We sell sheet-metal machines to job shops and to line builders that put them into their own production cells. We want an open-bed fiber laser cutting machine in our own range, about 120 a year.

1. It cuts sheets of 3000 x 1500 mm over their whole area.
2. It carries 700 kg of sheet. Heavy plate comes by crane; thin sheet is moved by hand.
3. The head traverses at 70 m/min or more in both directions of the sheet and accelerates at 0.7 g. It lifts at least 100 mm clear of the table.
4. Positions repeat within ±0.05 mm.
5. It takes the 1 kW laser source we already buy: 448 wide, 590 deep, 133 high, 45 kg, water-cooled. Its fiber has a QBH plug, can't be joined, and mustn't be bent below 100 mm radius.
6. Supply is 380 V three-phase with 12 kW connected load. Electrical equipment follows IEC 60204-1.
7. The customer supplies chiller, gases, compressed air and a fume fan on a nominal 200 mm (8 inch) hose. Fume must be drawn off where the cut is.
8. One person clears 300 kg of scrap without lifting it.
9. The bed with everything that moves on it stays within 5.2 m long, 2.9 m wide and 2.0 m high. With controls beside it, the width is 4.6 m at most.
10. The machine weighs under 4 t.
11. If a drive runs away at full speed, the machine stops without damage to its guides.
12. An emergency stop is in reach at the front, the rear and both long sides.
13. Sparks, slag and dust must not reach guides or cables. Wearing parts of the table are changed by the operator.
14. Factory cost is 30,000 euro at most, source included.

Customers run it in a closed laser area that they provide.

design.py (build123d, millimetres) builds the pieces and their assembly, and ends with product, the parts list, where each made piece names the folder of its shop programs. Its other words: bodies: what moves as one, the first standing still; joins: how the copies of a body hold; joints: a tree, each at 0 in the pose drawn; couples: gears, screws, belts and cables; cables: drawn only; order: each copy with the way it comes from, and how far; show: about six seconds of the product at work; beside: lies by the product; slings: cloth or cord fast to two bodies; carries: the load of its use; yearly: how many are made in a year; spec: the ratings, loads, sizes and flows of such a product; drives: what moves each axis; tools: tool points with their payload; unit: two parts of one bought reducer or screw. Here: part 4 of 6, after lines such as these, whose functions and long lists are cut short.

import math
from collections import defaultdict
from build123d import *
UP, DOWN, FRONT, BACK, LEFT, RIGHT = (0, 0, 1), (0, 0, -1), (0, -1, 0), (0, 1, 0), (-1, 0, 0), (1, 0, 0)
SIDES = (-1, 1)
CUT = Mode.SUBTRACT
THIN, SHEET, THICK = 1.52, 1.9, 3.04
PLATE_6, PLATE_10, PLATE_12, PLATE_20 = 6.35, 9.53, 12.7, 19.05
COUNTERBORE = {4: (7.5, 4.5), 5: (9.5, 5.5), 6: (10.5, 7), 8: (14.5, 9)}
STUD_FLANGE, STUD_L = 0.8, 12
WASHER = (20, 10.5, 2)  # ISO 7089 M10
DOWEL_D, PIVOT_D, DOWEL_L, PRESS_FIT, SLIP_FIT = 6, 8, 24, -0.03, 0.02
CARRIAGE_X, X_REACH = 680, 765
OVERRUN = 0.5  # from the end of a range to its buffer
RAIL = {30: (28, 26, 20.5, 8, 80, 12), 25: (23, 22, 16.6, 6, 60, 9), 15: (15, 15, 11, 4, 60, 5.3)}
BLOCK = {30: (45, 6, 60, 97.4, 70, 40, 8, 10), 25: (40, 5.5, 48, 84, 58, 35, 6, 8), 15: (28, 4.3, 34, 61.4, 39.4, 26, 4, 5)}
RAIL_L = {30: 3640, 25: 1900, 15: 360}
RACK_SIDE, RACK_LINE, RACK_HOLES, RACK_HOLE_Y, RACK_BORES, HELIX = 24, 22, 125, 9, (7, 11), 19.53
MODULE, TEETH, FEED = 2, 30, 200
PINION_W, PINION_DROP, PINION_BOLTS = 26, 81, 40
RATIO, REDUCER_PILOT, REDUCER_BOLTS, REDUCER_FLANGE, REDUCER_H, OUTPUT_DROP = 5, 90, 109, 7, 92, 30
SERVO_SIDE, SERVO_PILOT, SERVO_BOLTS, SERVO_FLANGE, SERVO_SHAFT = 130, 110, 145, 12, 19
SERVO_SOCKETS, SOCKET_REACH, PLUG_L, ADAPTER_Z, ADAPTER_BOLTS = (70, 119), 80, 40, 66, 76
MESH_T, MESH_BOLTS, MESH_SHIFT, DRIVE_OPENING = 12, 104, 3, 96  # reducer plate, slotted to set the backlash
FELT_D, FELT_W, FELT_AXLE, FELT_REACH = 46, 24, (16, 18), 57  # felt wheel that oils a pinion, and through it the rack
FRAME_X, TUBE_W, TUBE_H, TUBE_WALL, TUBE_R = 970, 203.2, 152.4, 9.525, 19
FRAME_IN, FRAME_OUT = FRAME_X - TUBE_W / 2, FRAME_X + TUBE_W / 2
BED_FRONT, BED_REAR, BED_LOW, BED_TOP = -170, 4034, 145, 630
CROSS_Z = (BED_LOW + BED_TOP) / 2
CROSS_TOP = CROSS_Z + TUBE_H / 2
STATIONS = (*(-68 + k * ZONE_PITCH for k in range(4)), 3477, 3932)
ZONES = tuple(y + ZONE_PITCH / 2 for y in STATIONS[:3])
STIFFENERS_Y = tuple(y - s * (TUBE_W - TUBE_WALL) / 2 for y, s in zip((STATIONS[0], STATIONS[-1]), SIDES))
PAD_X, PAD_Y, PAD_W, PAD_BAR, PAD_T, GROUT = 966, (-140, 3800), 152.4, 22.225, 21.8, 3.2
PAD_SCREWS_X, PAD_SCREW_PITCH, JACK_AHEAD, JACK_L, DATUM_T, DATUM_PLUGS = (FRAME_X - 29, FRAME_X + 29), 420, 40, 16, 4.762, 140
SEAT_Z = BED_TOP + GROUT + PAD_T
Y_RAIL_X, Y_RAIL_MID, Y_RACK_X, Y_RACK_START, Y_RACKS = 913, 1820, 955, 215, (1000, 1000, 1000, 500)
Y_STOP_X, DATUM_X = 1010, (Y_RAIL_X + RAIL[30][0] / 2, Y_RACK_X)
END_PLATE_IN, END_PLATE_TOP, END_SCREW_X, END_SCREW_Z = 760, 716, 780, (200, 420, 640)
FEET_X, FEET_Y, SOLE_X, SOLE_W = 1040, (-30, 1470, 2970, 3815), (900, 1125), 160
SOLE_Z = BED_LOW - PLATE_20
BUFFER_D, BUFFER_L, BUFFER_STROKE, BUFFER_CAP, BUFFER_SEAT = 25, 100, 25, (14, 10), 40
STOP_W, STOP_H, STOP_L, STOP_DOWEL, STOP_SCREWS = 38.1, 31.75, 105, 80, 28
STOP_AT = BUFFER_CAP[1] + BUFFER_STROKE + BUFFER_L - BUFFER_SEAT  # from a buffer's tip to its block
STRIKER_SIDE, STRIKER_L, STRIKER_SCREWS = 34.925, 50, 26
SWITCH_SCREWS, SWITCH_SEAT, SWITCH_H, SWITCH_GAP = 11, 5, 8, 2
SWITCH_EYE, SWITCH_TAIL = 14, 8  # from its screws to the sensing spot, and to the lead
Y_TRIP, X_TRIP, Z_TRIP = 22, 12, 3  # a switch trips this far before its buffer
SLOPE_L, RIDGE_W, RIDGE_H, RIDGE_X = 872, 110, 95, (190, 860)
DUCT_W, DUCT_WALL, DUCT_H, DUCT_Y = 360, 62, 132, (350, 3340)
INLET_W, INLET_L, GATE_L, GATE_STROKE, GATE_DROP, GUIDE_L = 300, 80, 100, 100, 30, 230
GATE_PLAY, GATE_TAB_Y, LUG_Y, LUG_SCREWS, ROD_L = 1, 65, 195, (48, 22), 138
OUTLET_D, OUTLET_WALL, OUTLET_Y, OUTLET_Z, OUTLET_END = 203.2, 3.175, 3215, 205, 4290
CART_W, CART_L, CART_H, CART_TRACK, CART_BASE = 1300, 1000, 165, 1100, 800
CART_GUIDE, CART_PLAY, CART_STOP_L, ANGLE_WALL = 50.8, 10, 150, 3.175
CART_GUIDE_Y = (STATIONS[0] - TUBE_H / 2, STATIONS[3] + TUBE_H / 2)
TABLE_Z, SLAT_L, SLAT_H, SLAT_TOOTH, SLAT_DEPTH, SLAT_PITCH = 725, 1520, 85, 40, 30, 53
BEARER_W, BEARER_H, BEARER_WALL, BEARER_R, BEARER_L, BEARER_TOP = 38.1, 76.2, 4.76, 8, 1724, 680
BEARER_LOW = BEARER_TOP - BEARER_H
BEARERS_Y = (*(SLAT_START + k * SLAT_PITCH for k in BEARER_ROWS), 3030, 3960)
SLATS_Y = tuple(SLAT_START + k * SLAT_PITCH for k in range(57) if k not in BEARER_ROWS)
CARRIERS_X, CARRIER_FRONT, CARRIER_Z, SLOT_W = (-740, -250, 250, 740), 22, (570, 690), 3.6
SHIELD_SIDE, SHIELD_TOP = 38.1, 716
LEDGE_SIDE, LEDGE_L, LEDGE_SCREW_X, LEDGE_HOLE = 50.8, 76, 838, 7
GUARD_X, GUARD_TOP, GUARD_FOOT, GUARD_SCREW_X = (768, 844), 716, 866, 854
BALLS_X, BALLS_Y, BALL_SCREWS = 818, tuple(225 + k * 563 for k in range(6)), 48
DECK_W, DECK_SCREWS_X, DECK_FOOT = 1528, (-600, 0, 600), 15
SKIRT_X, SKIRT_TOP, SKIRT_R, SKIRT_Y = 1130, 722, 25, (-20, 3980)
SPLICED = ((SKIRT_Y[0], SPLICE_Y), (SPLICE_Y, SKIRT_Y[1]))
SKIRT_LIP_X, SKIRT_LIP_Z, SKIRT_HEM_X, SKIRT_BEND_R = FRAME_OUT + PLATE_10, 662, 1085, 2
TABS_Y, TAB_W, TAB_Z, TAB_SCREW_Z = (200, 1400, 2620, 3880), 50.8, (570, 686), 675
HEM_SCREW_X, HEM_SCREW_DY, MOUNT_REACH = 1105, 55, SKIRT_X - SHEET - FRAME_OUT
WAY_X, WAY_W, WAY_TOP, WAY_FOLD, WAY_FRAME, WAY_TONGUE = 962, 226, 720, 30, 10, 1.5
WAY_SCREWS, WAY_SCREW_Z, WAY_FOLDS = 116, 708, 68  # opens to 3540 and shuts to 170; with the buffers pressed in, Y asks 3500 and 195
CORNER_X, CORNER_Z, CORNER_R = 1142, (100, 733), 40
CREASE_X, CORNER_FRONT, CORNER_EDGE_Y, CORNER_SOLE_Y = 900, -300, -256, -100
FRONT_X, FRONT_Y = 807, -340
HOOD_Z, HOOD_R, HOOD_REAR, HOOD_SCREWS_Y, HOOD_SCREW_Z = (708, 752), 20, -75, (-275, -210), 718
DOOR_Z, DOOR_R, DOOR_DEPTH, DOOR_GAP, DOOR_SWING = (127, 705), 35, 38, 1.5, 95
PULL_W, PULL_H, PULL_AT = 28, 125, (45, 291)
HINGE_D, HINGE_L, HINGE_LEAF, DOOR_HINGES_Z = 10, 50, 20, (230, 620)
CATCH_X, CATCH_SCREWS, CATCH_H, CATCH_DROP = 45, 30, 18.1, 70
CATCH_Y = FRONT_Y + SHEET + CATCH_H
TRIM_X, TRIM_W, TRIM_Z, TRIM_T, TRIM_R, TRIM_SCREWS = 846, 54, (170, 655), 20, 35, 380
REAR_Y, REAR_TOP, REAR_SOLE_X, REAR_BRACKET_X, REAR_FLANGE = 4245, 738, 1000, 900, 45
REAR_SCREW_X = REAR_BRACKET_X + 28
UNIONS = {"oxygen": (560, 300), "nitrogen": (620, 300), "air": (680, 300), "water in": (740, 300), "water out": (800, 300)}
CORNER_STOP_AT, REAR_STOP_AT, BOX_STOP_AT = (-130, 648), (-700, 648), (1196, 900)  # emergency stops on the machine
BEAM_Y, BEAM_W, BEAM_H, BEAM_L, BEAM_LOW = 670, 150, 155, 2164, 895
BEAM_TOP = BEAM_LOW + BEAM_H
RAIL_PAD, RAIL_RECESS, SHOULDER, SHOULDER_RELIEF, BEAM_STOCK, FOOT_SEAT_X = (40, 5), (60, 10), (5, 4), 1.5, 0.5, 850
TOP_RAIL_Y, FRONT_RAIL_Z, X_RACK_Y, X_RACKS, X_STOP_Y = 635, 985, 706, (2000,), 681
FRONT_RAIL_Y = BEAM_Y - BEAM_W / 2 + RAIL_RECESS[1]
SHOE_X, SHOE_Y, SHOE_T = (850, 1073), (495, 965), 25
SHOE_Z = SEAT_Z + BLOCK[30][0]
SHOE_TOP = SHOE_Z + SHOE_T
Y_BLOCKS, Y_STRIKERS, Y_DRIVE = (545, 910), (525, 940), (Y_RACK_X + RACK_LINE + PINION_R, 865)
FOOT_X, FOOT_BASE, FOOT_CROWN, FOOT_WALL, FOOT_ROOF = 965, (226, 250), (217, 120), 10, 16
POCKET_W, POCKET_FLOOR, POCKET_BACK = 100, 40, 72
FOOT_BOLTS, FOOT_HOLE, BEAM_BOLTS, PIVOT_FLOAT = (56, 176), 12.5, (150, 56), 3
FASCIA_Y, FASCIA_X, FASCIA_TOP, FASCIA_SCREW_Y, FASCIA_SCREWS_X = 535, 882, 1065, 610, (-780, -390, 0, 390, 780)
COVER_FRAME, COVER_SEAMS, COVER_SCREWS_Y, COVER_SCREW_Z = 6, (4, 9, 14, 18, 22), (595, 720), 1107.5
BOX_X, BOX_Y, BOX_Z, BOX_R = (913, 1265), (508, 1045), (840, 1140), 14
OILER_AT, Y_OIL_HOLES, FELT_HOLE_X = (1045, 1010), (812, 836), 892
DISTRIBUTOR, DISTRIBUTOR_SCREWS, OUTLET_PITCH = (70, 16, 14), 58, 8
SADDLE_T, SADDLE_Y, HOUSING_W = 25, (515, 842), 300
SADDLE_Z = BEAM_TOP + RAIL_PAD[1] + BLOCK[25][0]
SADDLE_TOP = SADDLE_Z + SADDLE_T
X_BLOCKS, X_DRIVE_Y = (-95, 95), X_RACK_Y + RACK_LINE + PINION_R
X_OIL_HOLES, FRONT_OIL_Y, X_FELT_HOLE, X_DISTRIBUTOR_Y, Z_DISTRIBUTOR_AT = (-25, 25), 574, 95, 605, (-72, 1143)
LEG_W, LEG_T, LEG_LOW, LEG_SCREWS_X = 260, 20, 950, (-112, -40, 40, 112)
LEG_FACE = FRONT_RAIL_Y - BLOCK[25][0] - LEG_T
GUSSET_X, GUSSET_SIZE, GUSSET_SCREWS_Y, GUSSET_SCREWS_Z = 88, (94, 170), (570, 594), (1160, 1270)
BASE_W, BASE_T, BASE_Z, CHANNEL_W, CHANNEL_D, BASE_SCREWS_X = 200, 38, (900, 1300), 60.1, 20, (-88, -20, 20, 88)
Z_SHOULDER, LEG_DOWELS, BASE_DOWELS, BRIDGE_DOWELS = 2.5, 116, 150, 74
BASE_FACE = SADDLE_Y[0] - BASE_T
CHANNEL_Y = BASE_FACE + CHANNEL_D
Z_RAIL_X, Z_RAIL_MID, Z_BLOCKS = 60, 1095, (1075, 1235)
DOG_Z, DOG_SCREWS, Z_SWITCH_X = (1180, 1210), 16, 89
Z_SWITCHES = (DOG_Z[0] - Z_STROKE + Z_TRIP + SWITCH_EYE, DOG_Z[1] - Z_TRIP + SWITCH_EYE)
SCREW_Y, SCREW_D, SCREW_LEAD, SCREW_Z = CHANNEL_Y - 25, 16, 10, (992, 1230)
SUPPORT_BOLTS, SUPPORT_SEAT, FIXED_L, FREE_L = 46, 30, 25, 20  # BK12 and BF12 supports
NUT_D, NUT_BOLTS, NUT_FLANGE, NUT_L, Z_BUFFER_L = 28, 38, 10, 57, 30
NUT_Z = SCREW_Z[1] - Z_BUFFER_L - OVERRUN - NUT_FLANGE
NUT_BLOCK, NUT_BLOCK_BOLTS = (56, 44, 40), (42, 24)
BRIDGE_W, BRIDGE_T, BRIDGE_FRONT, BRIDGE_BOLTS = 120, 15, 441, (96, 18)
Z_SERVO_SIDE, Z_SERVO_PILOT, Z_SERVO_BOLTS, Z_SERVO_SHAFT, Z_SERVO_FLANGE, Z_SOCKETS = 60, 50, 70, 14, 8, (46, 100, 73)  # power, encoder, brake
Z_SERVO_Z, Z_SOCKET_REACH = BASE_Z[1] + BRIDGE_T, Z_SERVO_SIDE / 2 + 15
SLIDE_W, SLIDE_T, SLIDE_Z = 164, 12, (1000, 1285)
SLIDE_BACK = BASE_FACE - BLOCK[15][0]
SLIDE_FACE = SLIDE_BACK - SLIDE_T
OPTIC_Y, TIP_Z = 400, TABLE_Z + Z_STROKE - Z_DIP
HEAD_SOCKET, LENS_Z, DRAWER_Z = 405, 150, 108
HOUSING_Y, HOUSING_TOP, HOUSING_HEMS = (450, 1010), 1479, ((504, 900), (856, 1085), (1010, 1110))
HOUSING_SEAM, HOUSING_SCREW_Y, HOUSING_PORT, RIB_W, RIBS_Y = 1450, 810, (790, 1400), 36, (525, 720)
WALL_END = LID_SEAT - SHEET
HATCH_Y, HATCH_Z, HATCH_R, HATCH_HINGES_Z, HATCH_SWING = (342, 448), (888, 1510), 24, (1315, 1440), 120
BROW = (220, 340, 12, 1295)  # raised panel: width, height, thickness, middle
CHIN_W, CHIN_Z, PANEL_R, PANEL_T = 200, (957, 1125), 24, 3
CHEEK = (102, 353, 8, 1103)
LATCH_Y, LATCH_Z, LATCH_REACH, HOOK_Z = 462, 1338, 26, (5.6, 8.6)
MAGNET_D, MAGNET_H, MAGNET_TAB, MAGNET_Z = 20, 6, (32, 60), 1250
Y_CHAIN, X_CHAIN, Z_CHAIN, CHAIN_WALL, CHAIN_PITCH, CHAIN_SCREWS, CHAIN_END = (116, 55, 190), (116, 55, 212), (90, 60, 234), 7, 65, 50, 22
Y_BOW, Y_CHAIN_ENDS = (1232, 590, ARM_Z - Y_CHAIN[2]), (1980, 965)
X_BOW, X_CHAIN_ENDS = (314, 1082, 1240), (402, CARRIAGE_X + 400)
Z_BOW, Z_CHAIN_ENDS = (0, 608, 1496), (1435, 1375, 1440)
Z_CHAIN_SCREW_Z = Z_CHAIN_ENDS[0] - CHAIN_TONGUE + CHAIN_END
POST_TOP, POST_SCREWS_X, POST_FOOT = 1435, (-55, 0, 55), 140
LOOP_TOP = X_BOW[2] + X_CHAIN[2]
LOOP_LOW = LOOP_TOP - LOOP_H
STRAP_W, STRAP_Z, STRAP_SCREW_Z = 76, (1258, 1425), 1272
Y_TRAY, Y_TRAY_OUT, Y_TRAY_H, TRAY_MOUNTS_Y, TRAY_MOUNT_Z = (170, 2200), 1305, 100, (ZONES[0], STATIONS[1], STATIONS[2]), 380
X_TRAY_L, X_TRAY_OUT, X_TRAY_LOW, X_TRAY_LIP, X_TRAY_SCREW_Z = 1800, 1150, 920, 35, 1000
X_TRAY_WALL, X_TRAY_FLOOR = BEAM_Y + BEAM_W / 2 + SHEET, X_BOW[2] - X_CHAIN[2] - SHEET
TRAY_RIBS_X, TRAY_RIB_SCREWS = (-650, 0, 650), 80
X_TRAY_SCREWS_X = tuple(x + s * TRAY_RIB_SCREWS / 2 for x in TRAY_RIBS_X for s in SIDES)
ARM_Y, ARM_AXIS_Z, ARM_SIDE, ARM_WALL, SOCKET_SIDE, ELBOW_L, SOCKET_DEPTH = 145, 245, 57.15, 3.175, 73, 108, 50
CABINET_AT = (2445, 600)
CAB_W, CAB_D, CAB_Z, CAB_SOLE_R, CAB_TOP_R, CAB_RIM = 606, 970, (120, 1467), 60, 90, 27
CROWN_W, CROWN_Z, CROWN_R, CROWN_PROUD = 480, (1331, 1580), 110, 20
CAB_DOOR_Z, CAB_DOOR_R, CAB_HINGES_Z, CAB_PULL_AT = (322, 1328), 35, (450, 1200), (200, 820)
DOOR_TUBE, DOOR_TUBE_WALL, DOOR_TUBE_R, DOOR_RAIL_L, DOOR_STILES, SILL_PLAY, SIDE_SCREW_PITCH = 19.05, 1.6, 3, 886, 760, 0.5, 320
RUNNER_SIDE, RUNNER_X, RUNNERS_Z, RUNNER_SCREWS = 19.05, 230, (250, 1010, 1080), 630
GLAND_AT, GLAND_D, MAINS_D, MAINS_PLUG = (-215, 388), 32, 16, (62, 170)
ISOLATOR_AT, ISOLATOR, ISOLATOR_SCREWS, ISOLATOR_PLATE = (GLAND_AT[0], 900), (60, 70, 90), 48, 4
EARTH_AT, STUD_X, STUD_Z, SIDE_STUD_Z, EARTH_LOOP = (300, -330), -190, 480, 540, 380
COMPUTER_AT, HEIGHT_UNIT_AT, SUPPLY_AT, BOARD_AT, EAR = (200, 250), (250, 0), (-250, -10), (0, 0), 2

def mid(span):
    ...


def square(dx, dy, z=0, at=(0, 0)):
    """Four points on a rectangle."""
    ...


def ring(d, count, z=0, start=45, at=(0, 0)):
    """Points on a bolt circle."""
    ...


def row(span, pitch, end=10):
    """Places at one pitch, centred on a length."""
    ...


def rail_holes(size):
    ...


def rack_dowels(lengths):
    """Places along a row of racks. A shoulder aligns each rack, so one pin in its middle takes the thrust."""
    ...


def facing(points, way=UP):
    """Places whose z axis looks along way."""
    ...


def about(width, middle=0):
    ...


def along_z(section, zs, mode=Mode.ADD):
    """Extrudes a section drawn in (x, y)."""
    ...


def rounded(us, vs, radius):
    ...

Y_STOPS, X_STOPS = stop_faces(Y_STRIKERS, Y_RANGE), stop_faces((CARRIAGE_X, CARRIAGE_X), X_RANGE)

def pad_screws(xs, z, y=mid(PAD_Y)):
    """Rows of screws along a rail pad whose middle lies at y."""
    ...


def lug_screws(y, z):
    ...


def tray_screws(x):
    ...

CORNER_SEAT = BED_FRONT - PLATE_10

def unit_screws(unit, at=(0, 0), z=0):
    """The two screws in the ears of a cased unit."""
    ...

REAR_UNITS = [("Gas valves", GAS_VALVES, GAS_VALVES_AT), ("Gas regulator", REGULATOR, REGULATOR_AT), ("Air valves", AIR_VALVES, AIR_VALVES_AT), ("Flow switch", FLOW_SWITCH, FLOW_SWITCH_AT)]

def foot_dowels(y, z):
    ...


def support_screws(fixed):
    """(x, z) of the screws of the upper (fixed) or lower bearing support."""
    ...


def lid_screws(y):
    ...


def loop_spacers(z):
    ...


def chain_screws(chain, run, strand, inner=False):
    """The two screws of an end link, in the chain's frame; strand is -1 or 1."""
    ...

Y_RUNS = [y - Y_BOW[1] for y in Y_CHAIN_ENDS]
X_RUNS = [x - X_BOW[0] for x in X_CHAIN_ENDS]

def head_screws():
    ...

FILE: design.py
def make_edge_guard(w, h):
    """Rubber edging in a cable opening of that size."""
    with BuildPart() as guard:
        along_z(rounded(about(w), about(h), 12), (-THIN, 0))
        for zs in ((0, 1.5), (-THIN - 1.5, -THIN)):
            along_z(rounded(about(w + 3), about(h + 3), 13.5), zs)
        along_z(rounded(about(w - 5), about(h - 5), 9.5), about(10), CUT)
    return guard.part


# ---------------------------------------------------------------- assembly: place, body and step of every copy

PLACES, BODIES, JOINS = defaultdict(list), defaultdict(list), []
HERE = Location()
TURNED = Rot(0, 0, 180)


def frame(origin, x, z):
    return Location(Plane(origin=origin, x_dir=x, z_dir=z))


def point(place, at=(0, 0, 0)):
    return [round(v, 3) for v in (place * Pos(*at)).position]


def heading(place, way=UP):
    return [round(v, 6) for v in (place * Pos(*way)).position - place.position]


def hand(side):
    return "right" if side > 0 else "left"


def overturned(side, at, thickness=0):
    """Places a flat right-hand piece that lies level; on the left it is turned over."""
    return Pos(*at) if side > 0 else Pos(-at[0], at[1], at[2] + thickness) * Rot(0, 180, 0)


class Bench:
    """A run of assembly steps on one body."""

    def __init__(self, body, datum=HERE):
        self.body, self.datum, self.steps = body, datum, []

    def name(self, piece, place, body=None):
        PLACES[piece].append(self.datum * place)
        BODIES[body or self.body].append(copy := f"{piece}-{len(PLACES[piece])}")
        return copy

    def step(self, copies, way=UP, travel=300):
        self.steps.append({"put": copies, "from": heading(self.datum, way), "travel": travel})
        return copies

    def put(self, piece, places, way=UP, travel=300, to=(), by="weld"):
        """Puts copies in from one side; each is joined to all copies in to."""
        copies = [self.name(piece, place) for place in (places if isinstance(places, list) else [places])]
        JOINS.extend([copy, other, by] for copy in copies for other in to)
        return self.step(copies, way, travel)

    def unit(self, parts, way=UP, travel=300):
        """Puts in the parts (piece, place, body) of one bought unit."""
        return self.step([self.name(*part) for part in parts], way, travel)

    def screws(self, head, d, reach, points, way=UP, on=HERE, clear=2):
        """Screws on the gantry, carriage and slide are set with medium threadlocker."""
        return self.put(f"{head} screw M{d}x{reach}", [on * place for place in facing(points, way)], heading(on, way), reach + clear)

    def dowels(self, points, seat, way=UP, on=HERE):
        """Presses dowels half their length into a seat, through the piece that lies on it if that is there."""
        self.put("Dowel", [on * place * Pos(0, 0, -DOWEL_L / 2) for place in facing(points, way)], heading(on, way), 50, seat, "press")

    def clinch(self, d, points, way, sheet):
        self.put(f"Clinch nut M{d}", facing(points, way), way, 6, sheet, "press")

    def by_path(self, *moves):
        """Gives the last step a way of several moves, from its place outward."""
        self.steps[-1] = {"put": self.steps[-1]["put"], "path": moves}

    def fit(self, name, group, way=UP, travel=300):
        self.steps.append({"group": name, "steps": group.steps})
        self.step([f"@{name}"], way, travel)


def add_stop(bench, face, trip, seat):
    """Limit switch, stop block and buffer; face lies on the seat under the buffer's tip, its x toward the block."""
    add_switch(bench, face * Pos(SWITCH_EYE - trip, 0))
    stop, mouth = Bench(bench.body, face), frame((STOP_AT, 0, STOP_H / 2), BACK, LEFT)
    name, = stop.put("Stop block", Pos(STOP_AT, 0))
    stop.put("Buffer", mouth, LEFT, BUFFER_SEAT + 5)
    stop.put("Buffer nut", mouth, LEFT, STOP_AT + 5)
    bench.fit(f"{name.lower()} with its buffer", stop, travel=60)
    bench.screws("Cap", 8, 35, [(x, 0, STOP_H - COUNTERBORE[8][1]) for x in about(STOP_SCREWS, STOP_AT + STOP_DOWEL)], on=face)
    bench.dowels([(STOP_AT + STOP_DOWEL, 0, 0)], seat, on=face)


def add_striker(bench, place, plate):
    """Hangs a striker under a plate that thick."""
    striker = bench.put("Striker", place, DOWN, 30)
    bench.screws("Cap", 8, 30, [(x, 0, plate - COUNTERBORE[8][1]) for x in about(STRIKER_SCREWS)], on=place)
    bench.dowels([(0, 0, 0)], striker, on=place)


def add_distributor(bench, place):
    bench.put("Oil distributor", place, heading(place), 30)
    bench.screws("Cap", 4, 25, [(x, 0, DISTRIBUTOR[2]) for x in about(DISTRIBUTOR_SCREWS)], on=place)


def add_switch(bench, place):
    bench.put("Limit switch", place, heading(place), 30)
    bench.screws("Cap", 3, 12, [(0, y, SWITCH_SEAT) for y in about(SWITCH_SCREWS)], on=place)


def add_rail(bench, piece, size, reach, place):
    _, height, _, screw, _, sink = RAIL[size]
    bench.put(piece, place, heading(place), 80)
    bench.screws("Cap", screw, reach, [(x, 0, height - sink) for x in rail_holes(size)], on=place)


def add_racks(bench, start, lengths, seat):
    for k, reach in enumerate(lengths):
        bench.put(f"Rack {reach}", start * Pos(sum(lengths[:k]), 0), travel=80)
    bench.screws("Cap", 6, 30, [(sum(lengths) / 2 + x, RACK_HOLE_Y, RACK_SIDE - COUNTERBORE[6][1]) for x in row(sum(lengths), RACK_HOLES)], on=start)
    bench.dowels([(x, RACK_HOLE_Y, 0) for x in rack_dowels(lengths)], seat, on=start)


def add_unit(bench, piece, unit, place, sheet, thickness):
    """A cased unit, screwed to two clinch nuts in the back of a sheet."""
    bench.clinch(4, [point(place, p) for p in unit_screws(unit, z=-thickness)], heading(place, DOWN), sheet)
    bench.put(piece, place, heading(place), 20)
    bench.screws("Button", 4, 8 if thickness > SHEET else 6, unit_screws(unit, z=EAR), on=place)


def add_earth_stud(bench, place, sheet):
    bench.put("Earth stud", place, heading(place), 20, sheet)
    bench.put("Nut M6", place * Pos(0, 0, STUD_FLANGE), heading(place), STUD_L + 2)


def add_panel_part(bench, piece, nut, place, sheet):
    bench.put(piece, place, heading(place), 60)
    bench.put(nut, place * Pos(0, 0, -sheet) * Rot(180, 0, 0), heading(place, DOWN), 50)


def add_hinges(bench, places, folded_shut, door, way, to):
    """Welds two hinges to a door; gives their fixed halves."""
    fixed = []
    for place in places:
        halves = bench.unit([("Hinge fixed half", place, door[1]), ("Hinge moving half", place * TURNED if folded_shut else place, door[0])], way, 30)
        JOINS.append([halves[1], to[0], "weld"])
        fixed.append(halves[0])
    return fixed

def y_rack_start(side):
    return frame((side * Y_RACK_X, Y_RACK_START + (side > 0) * sum(Y_RACKS), SEAT_Z), (0, -side, 0), UP)


X_RACK_START = Pos(-sum(X_RACKS) / 2, X_RACK_Y, BEAM_TOP)
CARRIAGE, CABINET = Pos(CARRIAGE_X, 0), Pos(*CABINET_AT)
DRIVE_PLACES = {
    "Y left": Pos(-Y_DRIVE[0], Y_DRIVE[1], SHOE_TOP + MESH_T) * TURNED,
    "Y right": Pos(*Y_DRIVE, SHOE_TOP + MESH_T),
    "X": Pos(CARRIAGE_X, X_DRIVE_Y, SADDLE_TOP + MESH_T) * Rot(0, 0, -90),
}
Z_SERVO = Pos(0, SCREW_Y, Z_SERVO_Z) * Rot(0, 0, 90)
HEAD = Pos(0, OPTIC_Y, TIP_Z)
GATE_Z = CROSS_TOP - GATE_DROP
BED_EARTH = frame((REAR_BRACKET_X, (BED_REAR + PLATE_10 + REAR_Y - SHEET) / 2, END_SCREW_Z[1]), BACK, LEFT)
SHELL_EARTH, DOOR_EARTH = frame((STUD_X, CAB_D - THIN, STUD_Z), RIGHT, FRONT), frame((STUD_X, SHEET - CROWN_PROUD, STUD_Z), LEFT, BACK)
SIDE_EARTH = {s: frame((s * (CAB_W / 2 - DOOR_TUBE), (CAB_D - DOOR_STILES) / 2, SIDE_STUD_Z), UP, (-s, 0, 0)) for s in SIDES}
PLUG_AT = (-GLAND_AT[0], CAB_D + 700, MAINS_PLUG[0] / 2)
OILER_PLACE = frame((-OILER_AT[0], BOX_Y[1], OILER_AT[1]), LEFT, BACK)
X_DISTRIBUTOR, Z_DISTRIBUTOR = Pos(0, X_DISTRIBUTOR_Y, SADDLE_TOP), frame((Z_DISTRIBUTOR_AT[0], SLIDE_FACE, Z_DISTRIBUTOR_AT[1]), UP, FRONT)
CORNER_STOP, REAR_STOP = frame((CORNER_X, *CORNER_STOP_AT), BACK, RIGHT), frame((REAR_STOP_AT[0], REAR_Y, REAR_STOP_AT[1]), LEFT, BACK)
BOX_STOP = frame((-BOX_STOP_AT[0], BOX_Y[1], BOX_STOP_AT[1]), LEFT, BACK)
MAIN_SWITCH = frame((-ISOLATOR_AT[0], CAB_D, ISOLATOR_AT[1]), LEFT, BACK)
LATCH = frame((-HOUSING_W / 2, LATCH_Y, LATCH_Z), DOWN, LEFT)
REAR_PANEL = frame((0, REAR_Y, 0), RIGHT, FRONT)
MOUNTING_PANEL = frame((RUNNER_X - RUNNER_SIDE / 2 - THICK, CAB_D / 2, mid(RUNNERS_Z)), FRONT, LEFT)
SOURCE_SHELF = Pos(0, CAB_D / 2, RUNNERS_Z[2] + RUNNER_SIDE / 2 + THICK)


def add_drive(bench, axis, rack):
    """Reducer plate, reducer with its pinion in mesh with the rack that starts at rack, servo and plugs."""
    place = DRIVE_PLACES[axis]
    local = (rack.inverse() * place).position
    pinion = rack * Pos(local) * Rot(0, 0, -360 * local.X / FEED)
    bench.put("Reducer plate", place * Pos(0, 0, -MESH_T), travel=60)
    bench.screws("Cap", 8, 30, square(MESH_BOLTS, MESH_BOLTS), on=place)
    gear = Bench(bench.body)
    hub = gear.unit([("Reducer housing", place), ("Reducer output", pinion, f"{axis} pinion"), ("Reducer input", place, f"{axis} rotor")])[2]
    gear.body = f"{axis} pinion"
    gear.put("Pinion", pinion, DOWN, 30)
    gear.screws("Cap", 6, 55, ring(PINION_BOLTS, 6, COUNTERBORE[6][1] - PINION_DROP, 0), DOWN, pinion)
    bench.fit(f"{axis} reducer", gear, travel=120)
    bench.steps[-1].update(lead=FEED / math.tan(math.radians(HELIX)), at=point(place))  # the pinion winds into mesh
    bench.screws("Cap", 5, 16, ring(REDUCER_BOLTS, 8, REDUCER_FLANGE, 22.5), on=place)
    bench.put("Motor adapter", place, travel=60)
    bench.screws("Cap", 6, 25, ring(ADAPTER_BOLTS, 4, REDUCER_H - 7 - COUNTERBORE[6][1]), on=place)
    motor = place * Pos(0, 0, REDUCER_H)
    rotor = bench.unit([("Servo case", motor), ("Servo rotor", motor, f"{axis} rotor")], travel=80)[1]
    JOINS.append([hub, rotor, "clamp"])
    bench.screws("Cap", 8, 25, ring(SERVO_BOLTS, 4, SERVO_FLANGE), on=motor)
    bench.put("Motor plug", [motor * at for at in facing([(SOCKET_REACH, 0, z) for z in SERVO_SOCKETS], RIGHT)], heading(motor, RIGHT), 15)


def add_side_tube(bench, piece, x, z):
    """A stiffener is set into each open end by hand and fillet-welded from there."""
    stiffened = Bench("bed")
    tube = stiffened.put(piece, Pos(x, BED_FRONT, z))
    for y, way in zip(STIFFENERS_Y, (FRONT, BACK)):
        stiffened.put("Tube stiffener", Pos(x, y, z), way, TUBE_W + PLATE_10, tube)
    bench.fit(f"stiffened {tube[0].lower()}", stiffened)
    return tube


def weld_bed(bed):
    """MAG fillet and plug welds; the stress relief before the pads are laid has no step of its own"""
    posts, tops = {}, {}
    for s in SIDES:
        out = (s, 0, 0)
        side = Bench("bed")
        bottom = add_side_tube(side, f"Bottom tube {hand(s)}", s * FRAME_X, BED_LOW + TUBE_H / 2)
        side.put("Sole plate", [overturned(s, (FEET_X, y, SOLE_Z), PLATE_20) for y in FEET_Y], DOWN, 50, bottom)
        posts[s] = dict(zip(STATIONS + ZONES, side.put("Post", [Pos(s * FRAME_X, y, BED_LOW + TUBE_H) for y in STATIONS + ZONES], to=bottom)))
        tops[s] = top = add_side_tube(side, "Top tube", s * FRAME_X, BED_TOP - TUBE_H / 2)
        JOINS.extend([top[0], post, "weld"] for post in posts[s].values())
        for y, way in ((BED_FRONT - PLATE_10 / 2, FRONT), (BED_REAR + PLATE_10 / 2, BACK)):
            plate = side.put("End plate", frame((0, y + s * PLATE_10 / 2, 0), out, (0, -s, 0)), way, 100, top + bottom)
        bracket = side.put("Rear bracket", overturned(s, (REAR_BRACKET_X, BED_REAR + PLATE_10, END_SCREW_Z[1])), BACK, 100, plate)
        side.clinch(5, [(s * REAR_SCREW_X, REAR_Y - SHEET - THICK, z) for z in END_SCREW_Z], FRONT, bracket)
        side.put("Skirt tab", [frame((s * FRAME_OUT, y, TAB_SCREW_Z), (0, s, 0), out) for y in TABS_Y], out, 50, top)
        side.put("Ledge", [frame((s * FRAME_IN, y, BEARER_LOW), (-s, 0, 0), DOWN) for y in BEARERS_Y], (-s, 0, 0), 50, top)
        if s > 0:
            add_earth_stud(side, BED_EARTH, bracket)
            side.put("Mounting block", frame((FRAME_OUT, ARM_Y, ARM_AXIS_Z), BACK, RIGHT), out, 50, bottom)
            for y in TRAY_MOUNTS_Y:
                side.put("Mounting block", frame((FRAME_OUT, y, TRAY_MOUNT_Z), BACK, RIGHT), out, 50, [posts[s][y]])
        bed.fit(f"{hand(s)} side frame", side, out)
        if s < 0:
            crosses = bed.put("Cross tube", [Pos(0, y, CROSS_Z) for y in STATIONS], RIGHT, 100)
    JOINS.extend([tube, posts[s][y], "weld"] for tube, y in zip(crosses, STATIONS) for s in SIDES)
    for s in SIDES:
        bed.put("Hopper slope", [Pos(0, y) * (HERE if s > 0 else TURNED) for y in ZONES], (-s, 0, 0), 150, tops[s])
    for tube, y in zip(crosses[1:3], STATIONS[1:3]):
        for s in SIDES:
            bed.put("Hopper ridge", Pos(s * mid(RIDGE_X), y, CROSS_TOP), (-s, 0, 0), 150, [tube])
    under = CROSS_TOP - TUBE_H
    bed.put("Cart guide", [frame((s * (CART_W / 2 + CART_PLAY), mid(CART_GUIDE_Y), under), (0, s, 0), DOWN) for s in SIDES], DOWN, 100, crosses[:4])
    bed.put("Cart stop", frame((0, ZONES[-1] + CART_L / 2 + THICK + OVERRUN, under), LEFT, DOWN), DOWN, 100, crosses[3:4])
    duct = Bench("bed")
    floor = duct.put("Duct floor", Pos(0, DUCT_Y[0], CROSS_TOP))
    duct.clinch(5, [p for y in ZONES for p in lug_screws(y + LUG_Y, CROSS_TOP + THICK)], UP, floor)
    roof = duct.put("Duct roof", Pos(0, DUCT_Y[0], CROSS_TOP + THICK), to=floor)
    duct.put("Duct cap", [Pos(0, y, CROSS_TOP + THICK) for y in (DUCT_Y[0] - THICK, DUCT_Y[1])], to=roof)
    duct.put("Gate guide", [Pos(s * DUCT_W / 2, y + GATE_STROKE / 2, CROSS_TOP) * (HERE if s > 0 else TURNED) for y in ZONES for s in SIDES], DOWN, 50, roof)
    bed.fit("fume duct", duct)
    JOINS.extend([floor[0], tube, "weld"] for tube in crosses[1:4])
    neck = bed.put("Outlet neck", frame((0, OUTLET_Y, OUTLET_Z), BACK, UP), DOWN, 50, floor)
    bed.put("Outlet pipe", frame((0, OUTLET_Y, OUTLET_Z), UP, BACK), BACK, 1200, neck)


def equip_bed(bed):
    for k, at in enumerate((s * FEET_X, y) for s in SIDES for y in FEET_Y):
        feet = Bench("bed")
        feet.put("Levelling foot", Pos(*at))
        feet.put("Foot nut", Pos(*at, SOLE_Z) * Rot(180, 0, 0), travel=80)
        bed.fit(f"levelling foot {k + 1}", feet, DOWN, 60)
    for k, y in enumerate(ZONES, 1):
        cylinder = facing([(0, y + LUG_Y, GATE_Z)], BACK)[0]
        actuator = Bench("bed")
        actuator.put("Cylinder lug", Pos(0, y + LUG_Y, GATE_Z))
        actuator.unit([("Gate cylinder", cylinder), ("Gate piston", cylinder, f"gate {k}")], BACK, ROD_L + 10)
        actuator.put("Cylinder nut", cylinder * Pos(0, 0, -THICK) * Rot(180, 0, 0), FRONT, ROD_L + 10)
        actuator.unit([("Nut M6", facing([(0, y + GATE_TAB_Y, GATE_Z)], BACK)[0], f"gate {k}")], FRONT, 20)
        bed.fit(f"gate cylinder {k}", actuator, DOWN, 60)
        bed.screws("Button", 5, 10, lug_screws(y + LUG_Y, CROSS_TOP - THICK), DOWN)
        bed.unit([("Fume gate", Pos(0, y, CROSS_TOP - GATE_PLAY), f"gate {k}")], FRONT, 150)
    for s in SIDES:
        way = Bench("bed")
        pad = way.put(f"Rail pad {hand(s)}", Pos(s * PAD_X, mid(PAD_Y), BED_TOP + GROUT))
        way.put("Jack screw", facing(pad_screws([s * x for x in PAD_SCREWS_X], BED_TOP + JACK_L, mid(PAD_Y) + JACK_AHEAD)), travel=30)
        way.put("Datum bar", Pos(s * mid(DATUM_X), mid(PAD_Y), BED_TOP + GROUT + PAD_BAR), to=pad)
        bed.fit(f"{hand(s)} rail pad", way)
        for x, z in zip(PAD_SCREWS_X, (BED_TOP + GROUT + PAD_BAR + DATUM_T, SEAT_Z)):
            bed.screws("Countersunk", 8, 40, pad_screws([s * x], z))
        grout = bed.put("Grout", overturned(s, (0, 0, BED_TOP), GROUT), to=[*pad, f"Top tube-{1 + (s > 0)}"], by="glue")
        bed.steps[-1] = {"put": grout, "in_place": "poured"}
        add_rail(bed, "Y rail", 30, 25, frame((s * Y_RAIL_X, Y_RAIL_MID, SEAT_Z), BACK, UP))
        add_racks(bed, y_rack_start(s), Y_RACKS[::-s], pad)
        for y in Y_BLOCKS:
            bed.unit([("Y block", frame((s * Y_RAIL_X, y, SEAT_Z), BACK, UP), "gantry")], BACK, RAIL_L[30] + 120 - y)
        for y, end in Y_STOPS:
            add_stop(bed, frame((s * Y_STOP_X, y, SEAT_Z), (0, end, 0), UP), Y_TRIP, pad)
    table = Bench("bed")
    carriers = table.put("Slat carrier", [Pos(x, 0) for x in CARRIERS_X])
    bearers = [Pos(0, y, BEARER_TOP - BEARER_H / 2) for y in BEARERS_Y]
    table.put("Table bearer", bearers[:5], to=carriers)
    bed.fit("table frame", table)
    bed.put("Table bearer", bearers[5])
    bed.screws("Cap", 6, 12, [(s * LEDGE_SCREW_X, y, BEARER_LOW + BEARER_WALL) for s in SIDES for y in BEARERS_Y], clear=BEARER_H)
    bed.put("Slat", [Pos(0, y, TABLE_Z - SLAT_H) for y in SLATS_Y], travel=120, to=carriers, by="rests")
    bed.put("Bearer shield", [Pos(0, y, SHIELD_TOP) * Rot(-135, 0, 0) for y in BEARERS_Y[:4]], travel=120, to=carriers, by="rests")
    bed.put("Rear deck", Pos(0, mid(BEARERS_Y[4:]), BEARER_TOP))
    bed.screws("Button", 5, 10, [(x, y, BEARER_TOP + THICK) for x in DECK_SCREWS_X for y in BEARERS_Y[4:]])
    for s in SIDES:
        guard = Bench("bed")
        guard.put(f"Spark guard tail {hand(s)}", HERE, to=guard.put(f"Spark guard {hand(s)}", HERE))
        guard.put("Loading ball", [Pos(s * BALLS_X, y, GUARD_TOP) for y in BALLS_Y], travel=50)
        bolts = [(s * BALLS_X, v) for y in BALLS_Y for v in about(BALL_SCREWS, y)]
        guard.screws("Button", 4, 10, [(*at, GUARD_TOP + 2) for at in bolts])
        guard.put("Nut M4", facing([(*at, GUARD_TOP - THICK) for at in bolts], DOWN), DOWN, 10)
        bed.fit(f"{hand(s)} spark guard", guard)
        bed.screws("Button", 5, 10, [(s * GUARD_SCREW_X, y, BEARER_TOP + THICK) for y in BEARERS_Y])


def build_gantry(gantry):
    for s in SIDES:
        shoe = Bench("gantry")
        plate = shoe.put(f"Gantry shoe {hand(s)}", Pos(s * FOOT_X, BEAM_Y, SHOE_Z))
        shoe.put("Pivot pin", Pos(s * FOOT_X, BEAM_Y - FOOT_BOLTS[1] / 2, SHOE_TOP - DOWEL_L / 2), travel=30, to=plate, by="press")
        for y in Y_STRIKERS:
            add_striker(shoe, frame((s * Y_STOP_X, y, SHOE_Z), BACK, UP), SHOE_T)
        shoe.put("Felt wheel", facing([(s * Y_DRIVE[0], Y_DRIVE[1] - FELT_REACH, SHOE_Z)], DOWN), DOWN, 30)
        gantry.fit(f"{hand(s)} shoe", shoe)
        gantry.screws("Cap", 8, 25, [p for y in Y_BLOCKS for p in square(BLOCK[30][5], BLOCK[30][5], SHOE_TOP - COUNTERBORE[8][1], (s * Y_RAIL_X, y))])
    bridge = Bench("gantry")
    beam = bridge.put("Beam", Pos(0, BEAM_Y, BEAM_LOW))
    bridge.dowels(foot_dowels(BEAM_Y, BEAM_LOW), beam, DOWN)
    bridge.put("Gantry foot", [Pos(s * FOOT_X, BEAM_Y, SHOE_TOP) * (HERE if s > 0 else TURNED) for s in SIDES], DOWN, 50)
    bridge.screws("Cap", 8, 30, [p for s in SIDES for p in square(*BEAM_BOLTS, BEAM_LOW - FOOT_ROOF, (s * FOOT_X, BEAM_Y))], DOWN)
    gantry.fit("beam on its feet", bridge)
    bolts = [p for s in SIDES for p in square(*FOOT_BOLTS, SHOE_TOP + POCKET_FLOOR, (s * FOOT_X, BEAM_Y))]
    gantry.put("Washer M10", facing(bolts), travel=10)
    gantry.screws("Cap", 10, 65, bolts, on=Pos(0, 0, WASHER[2]))
    for rail in (Pos(0, TOP_RAIL_Y, BEAM_TOP + RAIL_PAD[1]), frame((0, FRONT_RAIL_Y, FRONT_RAIL_Z), RIGHT, FRONT)):
        add_rail(gantry, "X rail", 25, 25, rail)
        for x in X_BLOCKS:
            gantry.unit([("X block", rail * Pos(CARRIAGE_X + x, 0), "carriage")], RIGHT, 600)
    add_racks(gantry, X_RACK_START, X_RACKS, beam)
    for x, way in X_STOPS:
        add_stop(gantry, frame((x, X_STOP_Y, BEAM_TOP), (way, 0, 0), UP), X_TRIP, beam)
    for s in SIDES:
        add_drive(gantry, f"Y {hand(s)}", y_rack_start(s))
    tray = Bench("gantry")
    shelf = tray.put("X chain tray", HERE)
    tray.put("Tray rib", [Pos(x, X_TRAY_WALL, X_TRAY_FLOOR) for x in TRAY_RIBS_X], DOWN, 120, shelf)  # TIG stitches
    gantry.fit("X chain tray", tray, BACK)
    gantry.screws("Button", 5, 10, [(x, X_TRAY_WALL, X_TRAY_SCREW_Z) for x in X_TRAY_SCREWS_X], BACK)


def build_z_unit():
    """Base, rails, blocks and the limit switches."""
    unit = Bench("carriage", CARRIAGE)
    unit.put("Z base", frame((0, SADDLE_Y[0], BASE_Z[0]), RIGHT, FRONT))
    for s in SIDES:
        rail = frame((s * Z_RAIL_X, BASE_FACE, Z_RAIL_MID), UP, FRONT)
        add_rail(unit, "Z rail", 15, 20, rail)
        for z in Z_BLOCKS:
            unit.unit([("Z block", rail * Pos(z - Z_RAIL_MID, 0), "slide")], UP, 300)
    for z in Z_SWITCHES:
        add_switch(unit, frame((Z_SWITCH_X, BASE_FACE, z), UP, FRONT))
    return unit


def build_spindle():
    spindle = Bench("Z screw", CARRIAGE)
    axis = Pos(0, SCREW_Y)
    screw = spindle.unit([("Ball screw", axis * Pos(0, 0, SCREW_Z[1])), ("Ball nut", axis * Pos(0, 0, NUT_Z), "slide")])[0]
    spindle.body = "slide"
    spindle.put("Nut block", axis * Pos(0, 0, NUT_Z), DOWN, 240)
    spindle.screws("Cap", 5, 20, ring(NUT_BOLTS, 4, NUT_Z + NUT_FLANGE), on=axis)
    for end, start, bearing_z, buffer_z, way in (("Fixed", SCREW_Z[1], SCREW_Z[1], SCREW_Z[1], UP), ("Free", SCREW_Z[0] - FREE_L, SCREW_Z[0] - 8, SCREW_Z[0], DOWN)):
        support = Bench("carriage", CARRIAGE)
        housing, bearing = support.unit([(f"{end} support", axis * Pos(0, 0, start)), (f"{end} bearing", axis * Pos(0, 0, bearing_z), "Z screw")])
        support.put("Z buffer", axis * facing([(0, 0, buffer_z)], -Vector(way))[0], -Vector(way), 40, [housing], "glue")
        spindle.fit(f"{end.lower()} support", support, way, 100)
        JOINS.append([bearing, screw, "press"])
    spindle.body = "Z screw"
    spindle.put("Screw locknut", axis * Pos(0, 0, SCREW_Z[1] + FIXED_L), travel=40)
    spindle.put("Coupling", axis * Pos(0, 0, SCREW_Z[1] + 37) * Rot(0, 0, 90), travel=30, to=[screw], by="clamp")
    return spindle


def build_carriage(machine):
    saddle = Bench("carriage", CARRIAGE)
    saddle.dowels([(x, SADDLE_Y[0], COVER_SCREW_Z) for x in about(BASE_DOWELS)], saddle.put("Saddle", Pos(0, SADDLE_Y[0], SADDLE_Z)), FRONT)
    add_striker(saddle, Pos(0, X_STOP_Y, SADDLE_Z), SADDLE_T)
    saddle.put("Felt wheel", facing([(FELT_REACH, X_DRIVE_Y, SADDLE_Z)], DOWN), DOWN, 30)
    add_distributor(saddle, X_DISTRIBUTOR)
    saddle.put("Gusset", [frame((s * GUSSET_X, SADDLE_Y[0], SADDLE_TOP), BACK, RIGHT) for s in SIDES], travel=30)
    saddle.screws("Cap", 6, 30, [(s * GUSSET_X, y, SADDLE_Z + COUNTERBORE[6][1]) for s in SIDES for y in GUSSET_SCREWS_Y], DOWN)
    machine.body, machine.datum = "carriage", CARRIAGE
    leg = frame((0, LEG_FACE + LEG_T, FRONT_RAIL_Z), RIGHT, FRONT)
    machine.dowels([(x, LEG_FACE + LEG_T / 2, SADDLE_Z) for x in about(LEG_DOWELS)], machine.put("Saddle leg", leg, FRONT))
    machine.screws("Cap", 6, 20, [p for x in X_BLOCKS for p in square(BLOCK[25][5], BLOCK[25][5], LEG_T - COUNTERBORE[6][1], (x, 0))], on=leg)
    machine.fit("saddle", saddle)
    machine.screws("Cap", 6, 25, [p for x in X_BLOCKS for p in square(BLOCK[25][5], BLOCK[25][5], SADDLE_TOP - COUNTERBORE[6][1], (x, TOP_RAIL_Y))])
    machine.screws("Cap", 8, 30, [(x, LEG_FACE + LEG_T / 2, SADDLE_TOP - COUNTERBORE[8][1]) for x in LEG_SCREWS_X])
    machine.body, machine.datum = "gantry", HERE
    machine.put("Beam fascia", HERE, FRONT)
    machine.screws("Button", 5, 10, [(x, FASCIA_SCREW_Y, BEAM_LOW - BEAM_STOCK - THIN) for x in FASCIA_SCREWS_X], DOWN)
    machine.body = "carriage"
    add_drive(machine, "X", X_RACK_START)
    machine.datum = CARRIAGE
    machine.fit("Z unit", build_z_unit(), FRONT)
    machine.screws("Cap", 8, 45, [(x, BASE_FACE + COUNTERBORE[8][1], COVER_SCREW_Z) for x in BASE_SCREWS_X[::3]], FRONT)
    machine.screws("Cap", 8, 25, [(x, CHANNEL_Y + COUNTERBORE[8][1], COVER_SCREW_Z) for x in BASE_SCREWS_X[1:3]], FRONT)
    machine.screws("Cap", 6, 45, [(s * GUSSET_X, BASE_FACE + COUNTERBORE[6][1], z) for s in SIDES for z in GUSSET_SCREWS_Z], FRONT)
    machine.fit("ball screw", build_spindle(), FRONT)
    machine.screws("Cap", 5, 45, [(x, CHANNEL_Y - SUPPORT_SEAT, z) for x, z in support_screws(True) + support_screws(False)], FRONT)
    machine.dowels([(x, BASE_FACE + BASE_T / 2, BASE_Z[1]) for x in about(BRIDGE_DOWELS)], ["Z base-1"])
    machine.put("Motor bridge", Pos(0, SCREW_Y, BASE_Z[1]))
    machine.screws("Cap", 6, 20, square(*BRIDGE_BOLTS, Z_SERVO_Z - COUNTERBORE[6][1], (0, BASE_FACE + BASE_T / 2)))
    rotor = machine.unit([("Z servo case", Z_SERVO), ("Z servo rotor", Z_SERVO, "Z screw")], travel=80)[1]
    JOINS.append(["Coupling-1", rotor, "clamp"])
    machine.screws("Cap", 5, 20, ring(Z_SERVO_BOLTS, 4, Z_SERVO_FLANGE), on=Z_SERVO)
    machine.put("Motor plug", [Z_SERVO * at for at in facing([(Z_SOCKET_REACH, 0, z) for z in Z_SOCKETS], RIGHT)], BACK, 15)
    machine.put("Chain post", HERE, BACK)
    machine.screws("Cap", 6, 16, [(x, SADDLE_Y[1] + PLATE_6, COVER_SCREW_Z) for x in POST_SCREWS_X], BACK)
    machine.body = "slide"
    plate = frame((0, SLIDE_BACK, 0), RIGHT, FRONT)
    machine.put("Head plate", plate * Pos(0, SLIDE_Z[0]), FRONT)
    machine.screws("Cap", 4, 12, [p for s in SIDES for z in Z_BLOCKS for p in square(BLOCK[15][5], BLOCK[15][5], SLIDE_T - COUNTERBORE[4][1], (s * Z_RAIL_X, z))], on=plate)
    machine.screws("Cap", 5, 16, square(*NUT_BLOCK_BOLTS, SLIDE_T - COUNTERBORE[5][1], (0, NUT_Z - NUT_BLOCK[2] / 2)), on=plate)
    machine.dowels([(x, NUT_Z - NUT_BLOCK[2] / 2, 0) for x in about(NUT_BLOCK_BOLTS[0])], ["Nut block-1"], on=plate)
    add_distributor(machine, Z_DISTRIBUTOR)
    machine.put("Z dog", Pos(SLIDE_W / 2, SLIDE_BACK, mid(DOG_Z)), RIGHT, 30)
    machine.screws("Cap", 4, 20, [(SLIDE_W / 2 + PLATE_12, SLIDE_BACK - SLIDE_T / 2, z) for z in about(DOG_SCREWS, mid(DOG_Z))], RIGHT)
    link = Bench("slide", CARRIAGE)
    link.put("Chain strap", plate * Pos(0, STRAP_Z[0], SLIDE_T))
    link.put("Z chain end", Z_CHAIN_AT, FRONT, 30)
    link.screws("Button", 5, 10, [(x, SLIDE_FACE, Z_CHAIN_ENDS[1] + CHAIN_END) for x in about(CHAIN_SCREWS)], BACK)
    machine.fit("Z chain end", link, FRONT)
    machine.screws("Cap", 5, 12, [(x, STRAP_SCREW_Z, SLIDE_T + THICK) for x in about(CHAIN_SCREWS)], on=plate)
    parts = [(piece, HEAD) for piece in ("Head body", "Collimator", "Window drawer", "Ceramic ring", "Nozzle")]
    head = Bench("slide", CARRIAGE)
    body = head.unit([*parts, ("Focus lens", HEAD, "focus lens")])[0]
    head.put("Fiber plug", HEAD * Pos(0, 0, HEAD_SOCKET), travel=60, to=[body], by="clamp")
    machine.fit("cutting head", head, FRONT)
    machine.screws("Cap", 5, 20, head_screws(), FRONT, HEAD)


Y_CHAIN_AT, X_CHAIN_AT, Z_CHAIN_AT = frame(Y_BOW, BACK, RIGHT), frame(X_BOW, RIGHT, FRONT), frame(Z_BOW, DOWN, LEFT)
HATCH_PIVOT = (HOUSING_W / 2 + HINGE_D / 2, HATCH_Y[1] + 1)
DOOR_PIVOT = (FRONT_X + HINGE_D / 2, CORNER_FRONT - HINGE_LEAF)
CAB_PIVOT = (-CROWN_W / 2 - HINGE_D / 2, -HINGE_LEAF)
CAB_LOCK = frame((CAB_PULL_AT[0], -CROWN_PROUD, CAB_PULL_AT[1]), RIGHT, FRONT)


def close_carriage(machine):
    hatch = Bench("hatch", CARRIAGE)
    band = hatch.put("Hatch band", HERE)
    face = hatch.put("Hatch face", Pos(0, HATCH_Y[0]), FRONT, 30, band)
    hinges = add_hinges(hatch, [frame((*HATCH_PIVOT, z), BACK, DOWN) for z in HATCH_HINGES_Z], False, ("hatch", "carriage"), RIGHT, band)
    magnet = frame((THIN + (MAGNET_TAB[0] - HOUSING_W) / 2, HATCH_Y[1] + MAGNET_H, MAGNET_Z), RIGHT, FRONT)
    hatch.put("Magnet tab", magnet * Pos(0, 0, MAGNET_H), BACK, 30, band)
    hatch.clinch(5, [point(LATCH, (0, LATCH_REACH, -THIN))], RIGHT, band)
    hatch.put("Latch knob", LATCH * Pos(0, LATCH_REACH), LEFT, 10)
    cover = Bench("carriage", CARRIAGE)
    housing = cover.put("Housing", HERE)
    wall = cover.put("Housing side", Pos(HOUSING_W / 2, 0), RIGHT, 30, housing)
    cover.put("Housing rib", [Pos(0, y) for y in RIBS_Y], DOWN, 400, housing + wall)
    rear = cover.put("Housing frame", HERE, BACK, 30, housing + wall)
    rim = cover.put("Chain duct band", Pos(0, 0, LOOP_LOW), RIGHT, 30, wall)
    cover.put("Chain duct roof", Pos(0, 0, LOOP_TOP), UP, 50, rim + rear + housing)
    cover.put("Magnet tab", magnet * Pos(0, 0, -PLATE_6), FRONT, 30, housing)
    cover.put("Pot magnet", magnet, FRONT, 30)
    cover.clinch(5, lid_screws(WALL_END), FRONT, rear)
    cover.put("Hatch switch", LATCH * Pos(0, 0, -THIN) * Rot(0, 180, 0), RIGHT, 30)
    cover.fit("hatch", hatch, FRONT, 50)
    JOINS.extend([half, wall[0], "weld"] for half in hinges)
    cover.unit([("Latch plate", LATCH), ("Latch hook", LATCH, "hatch latch")], travel=60)
    cover.screws("Cap", 3, 12, [(x, 0, 2) for x in about(CATCH_SCREWS)], on=LATCH)
    cover.put("Duct spacer", facing(loop_spacers(LOOP_LOW)), DOWN, 100)
    cover.screws("Button", 5, 10, loop_spacers(LOOP_TOP + THIN))
    cover.body = "hatch"  # its panels are bonded with acrylic foam tape
    chin = cover.put("Chin panel", Pos(0, HATCH_Y[0]), FRONT, 30, face, "glue")
    cover.put("Brow panel", frame((0, HATCH_Y[0], BROW[3]), RIGHT, FRONT), FRONT, 30, face, "glue")
    cover.put("Window", Pos(0, HATCH_Y[0] - PANEL_T), FRONT, 30, chin, "glue")
    for s in SIDES:
        cover.put("Cheek panel", Pos(s * (HOUSING_W + CHEEK[2]) / 2, mid(HATCH_Y), CHEEK[3]), (s, 0, 0), 30, band, "glue")
    machine.body, machine.datum = "carriage", CARRIAGE
    machine.fit("head housing", cover, travel=650)
    for s in SIDES:
        machine.screws("Button", 5, 10, [(s * HOUSING_W / 2, HOUSING_SCREW_Y, COVER_SCREW_Z)], (s, 0, 0))
    machine.put("Cable grommet", frame((HOUSING_W / 2, *HOUSING_PORT), BACK, RIGHT), RIGHT, 20)
    machine.put("Z chain arch", Z_CHAIN_AT, travel=150)
    machine.screws("Button", 5, 12, [(x, SADDLE_Y[1] + PLATE_6, Z_CHAIN_SCREW_Z) for x in about(CHAIN_SCREWS)], BACK)
    machine.put("Housing lid", HERE, BACK)
    machine.screws("Button", 5, 8, lid_screws(HOUSING_Y[1]), BACK)
    machine.body, machine.datum = "gantry", HERE
    machine.unit([("X chain run", X_CHAIN_AT), ("X chain bow", X_CHAIN_AT, "carriage")], LEFT, 100)
    machine.screws("Button", 5, 8, [(x, y - SHEET, z) for x, y, z in chain_screws(X_CHAIN, X_RUNS[0], -1)], FRONT, X_CHAIN_AT)
    machine.body = "carriage"
    machine.screws("Button", 5, 8, [(x, y + THIN, z) for x, y, z in chain_screws(X_CHAIN, X_RUNS[1], 1)], BACK, X_CHAIN_AT)
    machine.datum = CARRIAGE
    machine.put("Chain duct floor", Pos(0, 0, LOOP_LOW - THIN), DOWN, 50)
    machine.screws("Button", 5, 10, loop_spacers(LOOP_LOW - THIN), DOWN)

def close_bed(machine):
    machine.body, machine.datum = "bed", HERE
    for s in SIDES:
        out, inward = (s, 0, 0), (-s, 0, 0)
        skirt = Bench("bed")
        sheet = skirt.put(f"Skirt {hand(s)}", HERE)
        tail = skirt.put(f"Skirt tail {hand(s)}", HERE, BACK, to=sheet)
        for panel, (start, end) in zip((sheet, tail), SPLICED):
            skirt.clinch(6, [(s * (SKIRT_LIP_X + SHEET), y, TAB_SCREW_Z) for y in TABS_Y if start < y < end], out, panel)
            skirt.clinch(6, [(s * HEM_SCREW_X, y + HEM_SCREW_DY, BED_LOW + SHEET) for y in FEET_Y if start < y + HEM_SCREW_DY < end], UP, panel)
        machine.fit(f"{hand(s)} skirt", skirt, out)
        machine.screws("Cap", 6, 20, [(s * FRAME_OUT, y, TAB_SCREW_Z) for y in TABS_Y], inward)
        machine.screws("Cap", 6, 30, [(s * HEM_SCREW_X, y + HEM_SCREW_DY, SOLE_Z) for y in FEET_Y], DOWN)
        for end, place in (("Front", Pos(s * WAY_X, BED_FRONT)), ("Rear", Pos(s * WAY_X, BED_REAR) * TURNED)):
            bellows = machine.unit([("Way bellows frame", place), (f"{end} way bellows", place, "gantry")], travel=60)
            JOINS.append([*bellows, "glue"])
            machine.screws("Cap", 5, 16, [(x, -PLATE_10, WAY_SCREW_Z) for x in about(WAY_SCREWS)], FRONT, place)

        body = f"{hand(s)} door"
        door = Bench(body)
        leaf_at = frame((s * DOOR_GAP, FRONT_Y + SHEET / 2, DOOR_Z[0]), out, (0, -s, 0))
        leaf = door.put("Door leaf", leaf_at)
        rim = door.put("Door rim", Pos(0, DOOR_DEPTH / 2) * leaf_at, BACK, 50, leaf)
        hinges = add_hinges(door, [frame((s * DOOR_PIVOT[0], DOOR_PIVOT[1], z), BACK, (0, 0, s)) for z in DOOR_HINGES_Z], True, (body, "bed"), out, rim)
        corner = Bench("bed")
        face = corner.put(f"Corner face {hand(s)}", HERE)
        corner.clinch(4, [(s * (FRONT_X + THIN), y, HOOD_SCREW_Z) for y in HOOD_SCREWS_Y], out, face)
        corner.put(f"Corner band {hand(s)}", HERE, BACK, 300, face)
        corner.fit(body, door, FRONT, 50)
        JOINS.extend([half, face[0], "weld"] for half in hinges)
        corner.put("Corner trim", frame((s * TRIM_X, CORNER_FRONT, mid(TRIM_Z)), out, FRONT), FRONT, 50)
        corner.screws("Button", 5, 12, [(s * TRIM_X, CORNER_FRONT + THIN, z) for z in about(TRIM_SCREWS, mid(TRIM_Z))], BACK)
        if s > 0:
            add_panel_part(corner, "Stop button", "Panel nut", CORNER_STOP, THIN)
        corner.body = body
        corner.put("Door pull", frame((s * (DOOR_GAP + PULL_AT[0]), FRONT_Y, DOOR_Z[0] + PULL_AT[1]), RIGHT, FRONT), FRONT, 30, leaf, "clamp")
        machine.fit(f"{hand(s)} corner", corner, FRONT, 400)
        machine.screws("Cap", 6, 12, [(s * END_SCREW_X, CORNER_SEAT - THIN, z) for z in END_SCREW_Z], FRONT)
    hood = Bench("bed")
    top = hood.put("Hood", HERE)
    bracket = hood.put("Catch bracket", Pos(0, CATCH_Y, HOOD_Z[1] - SHEET), DOWN, 50, top)
    hood.put("Hood fascia", [Pos(0, y, HOOD_Z[0]) for y in (FRONT_Y, HOOD_REAR - SHEET)], to=top)
    for s in SIDES:
        catch = frame((s * CATCH_X, CATCH_Y, HOOD_Z[1] - SHEET - CATCH_DROP), RIGHT, FRONT)
        hood.clinch(3, [point(catch, (x, 0, -SHEET)) for x in about(CATCH_SCREWS)], BACK, bracket)
        hood.put("Magnet catch", catch, FRONT, 30)
        hood.screws("Cap", 3, 6, [(x, 0, 2) for x in about(CATCH_SCREWS)], on=catch)
    machine.fit("hood", hood)
    for s in SIDES:
        machine.screws("Button", 4, 8, [(s * (FRONT_X - SHEET), y, HOOD_SCREW_Z) for y in HOOD_SCREWS_Y], (-s, 0, 0))

    rear = Bench("bed")
    band = rear.put("Rear band", HERE)
    panel = rear.put("Rear panel", REAR_PANEL, BACK, 50, band)
    rear.put("Rear fascia", Pos(0, SKIRT_Y[1] + SHEET), FRONT, 50, band)
    add_panel_part(rear, "Stop button", "Panel nut", REAR_STOP, SHEET)
    for piece, unit, at in REAR_UNITS:
        add_unit(rear, piece, unit, REAR_PANEL * Pos(*at, SHEET), panel, SHEET)
    for x, z in UNIONS.values():
        add_panel_part(rear, "Union", "Union nut", frame((x, REAR_Y, z), LEFT, BACK), SHEET)
    machine.fit("rear cover", rear, BACK, 400)
    machine.screws("Button", 5, 10, [(s * REAR_SCREW_X, REAR_Y, z) for s in SIDES for z in END_SCREW_Z], BACK)

    machine.put("Y chain tray", HERE, RIGHT, 200)
    machine.screws("Cap", 8, 16, tray_screws(SKIRT_X + THICK), RIGHT)
    machine.unit([("Y chain run", Y_CHAIN_AT), ("Y chain bow", Y_CHAIN_AT, "gantry")], travel=900)
    machine.screws("Button", 5, 10, [(x, y - THICK, z) for x, y, z in chain_screws(Y_CHAIN, Y_RUNS[0], -1)], FRONT, Y_CHAIN_AT)
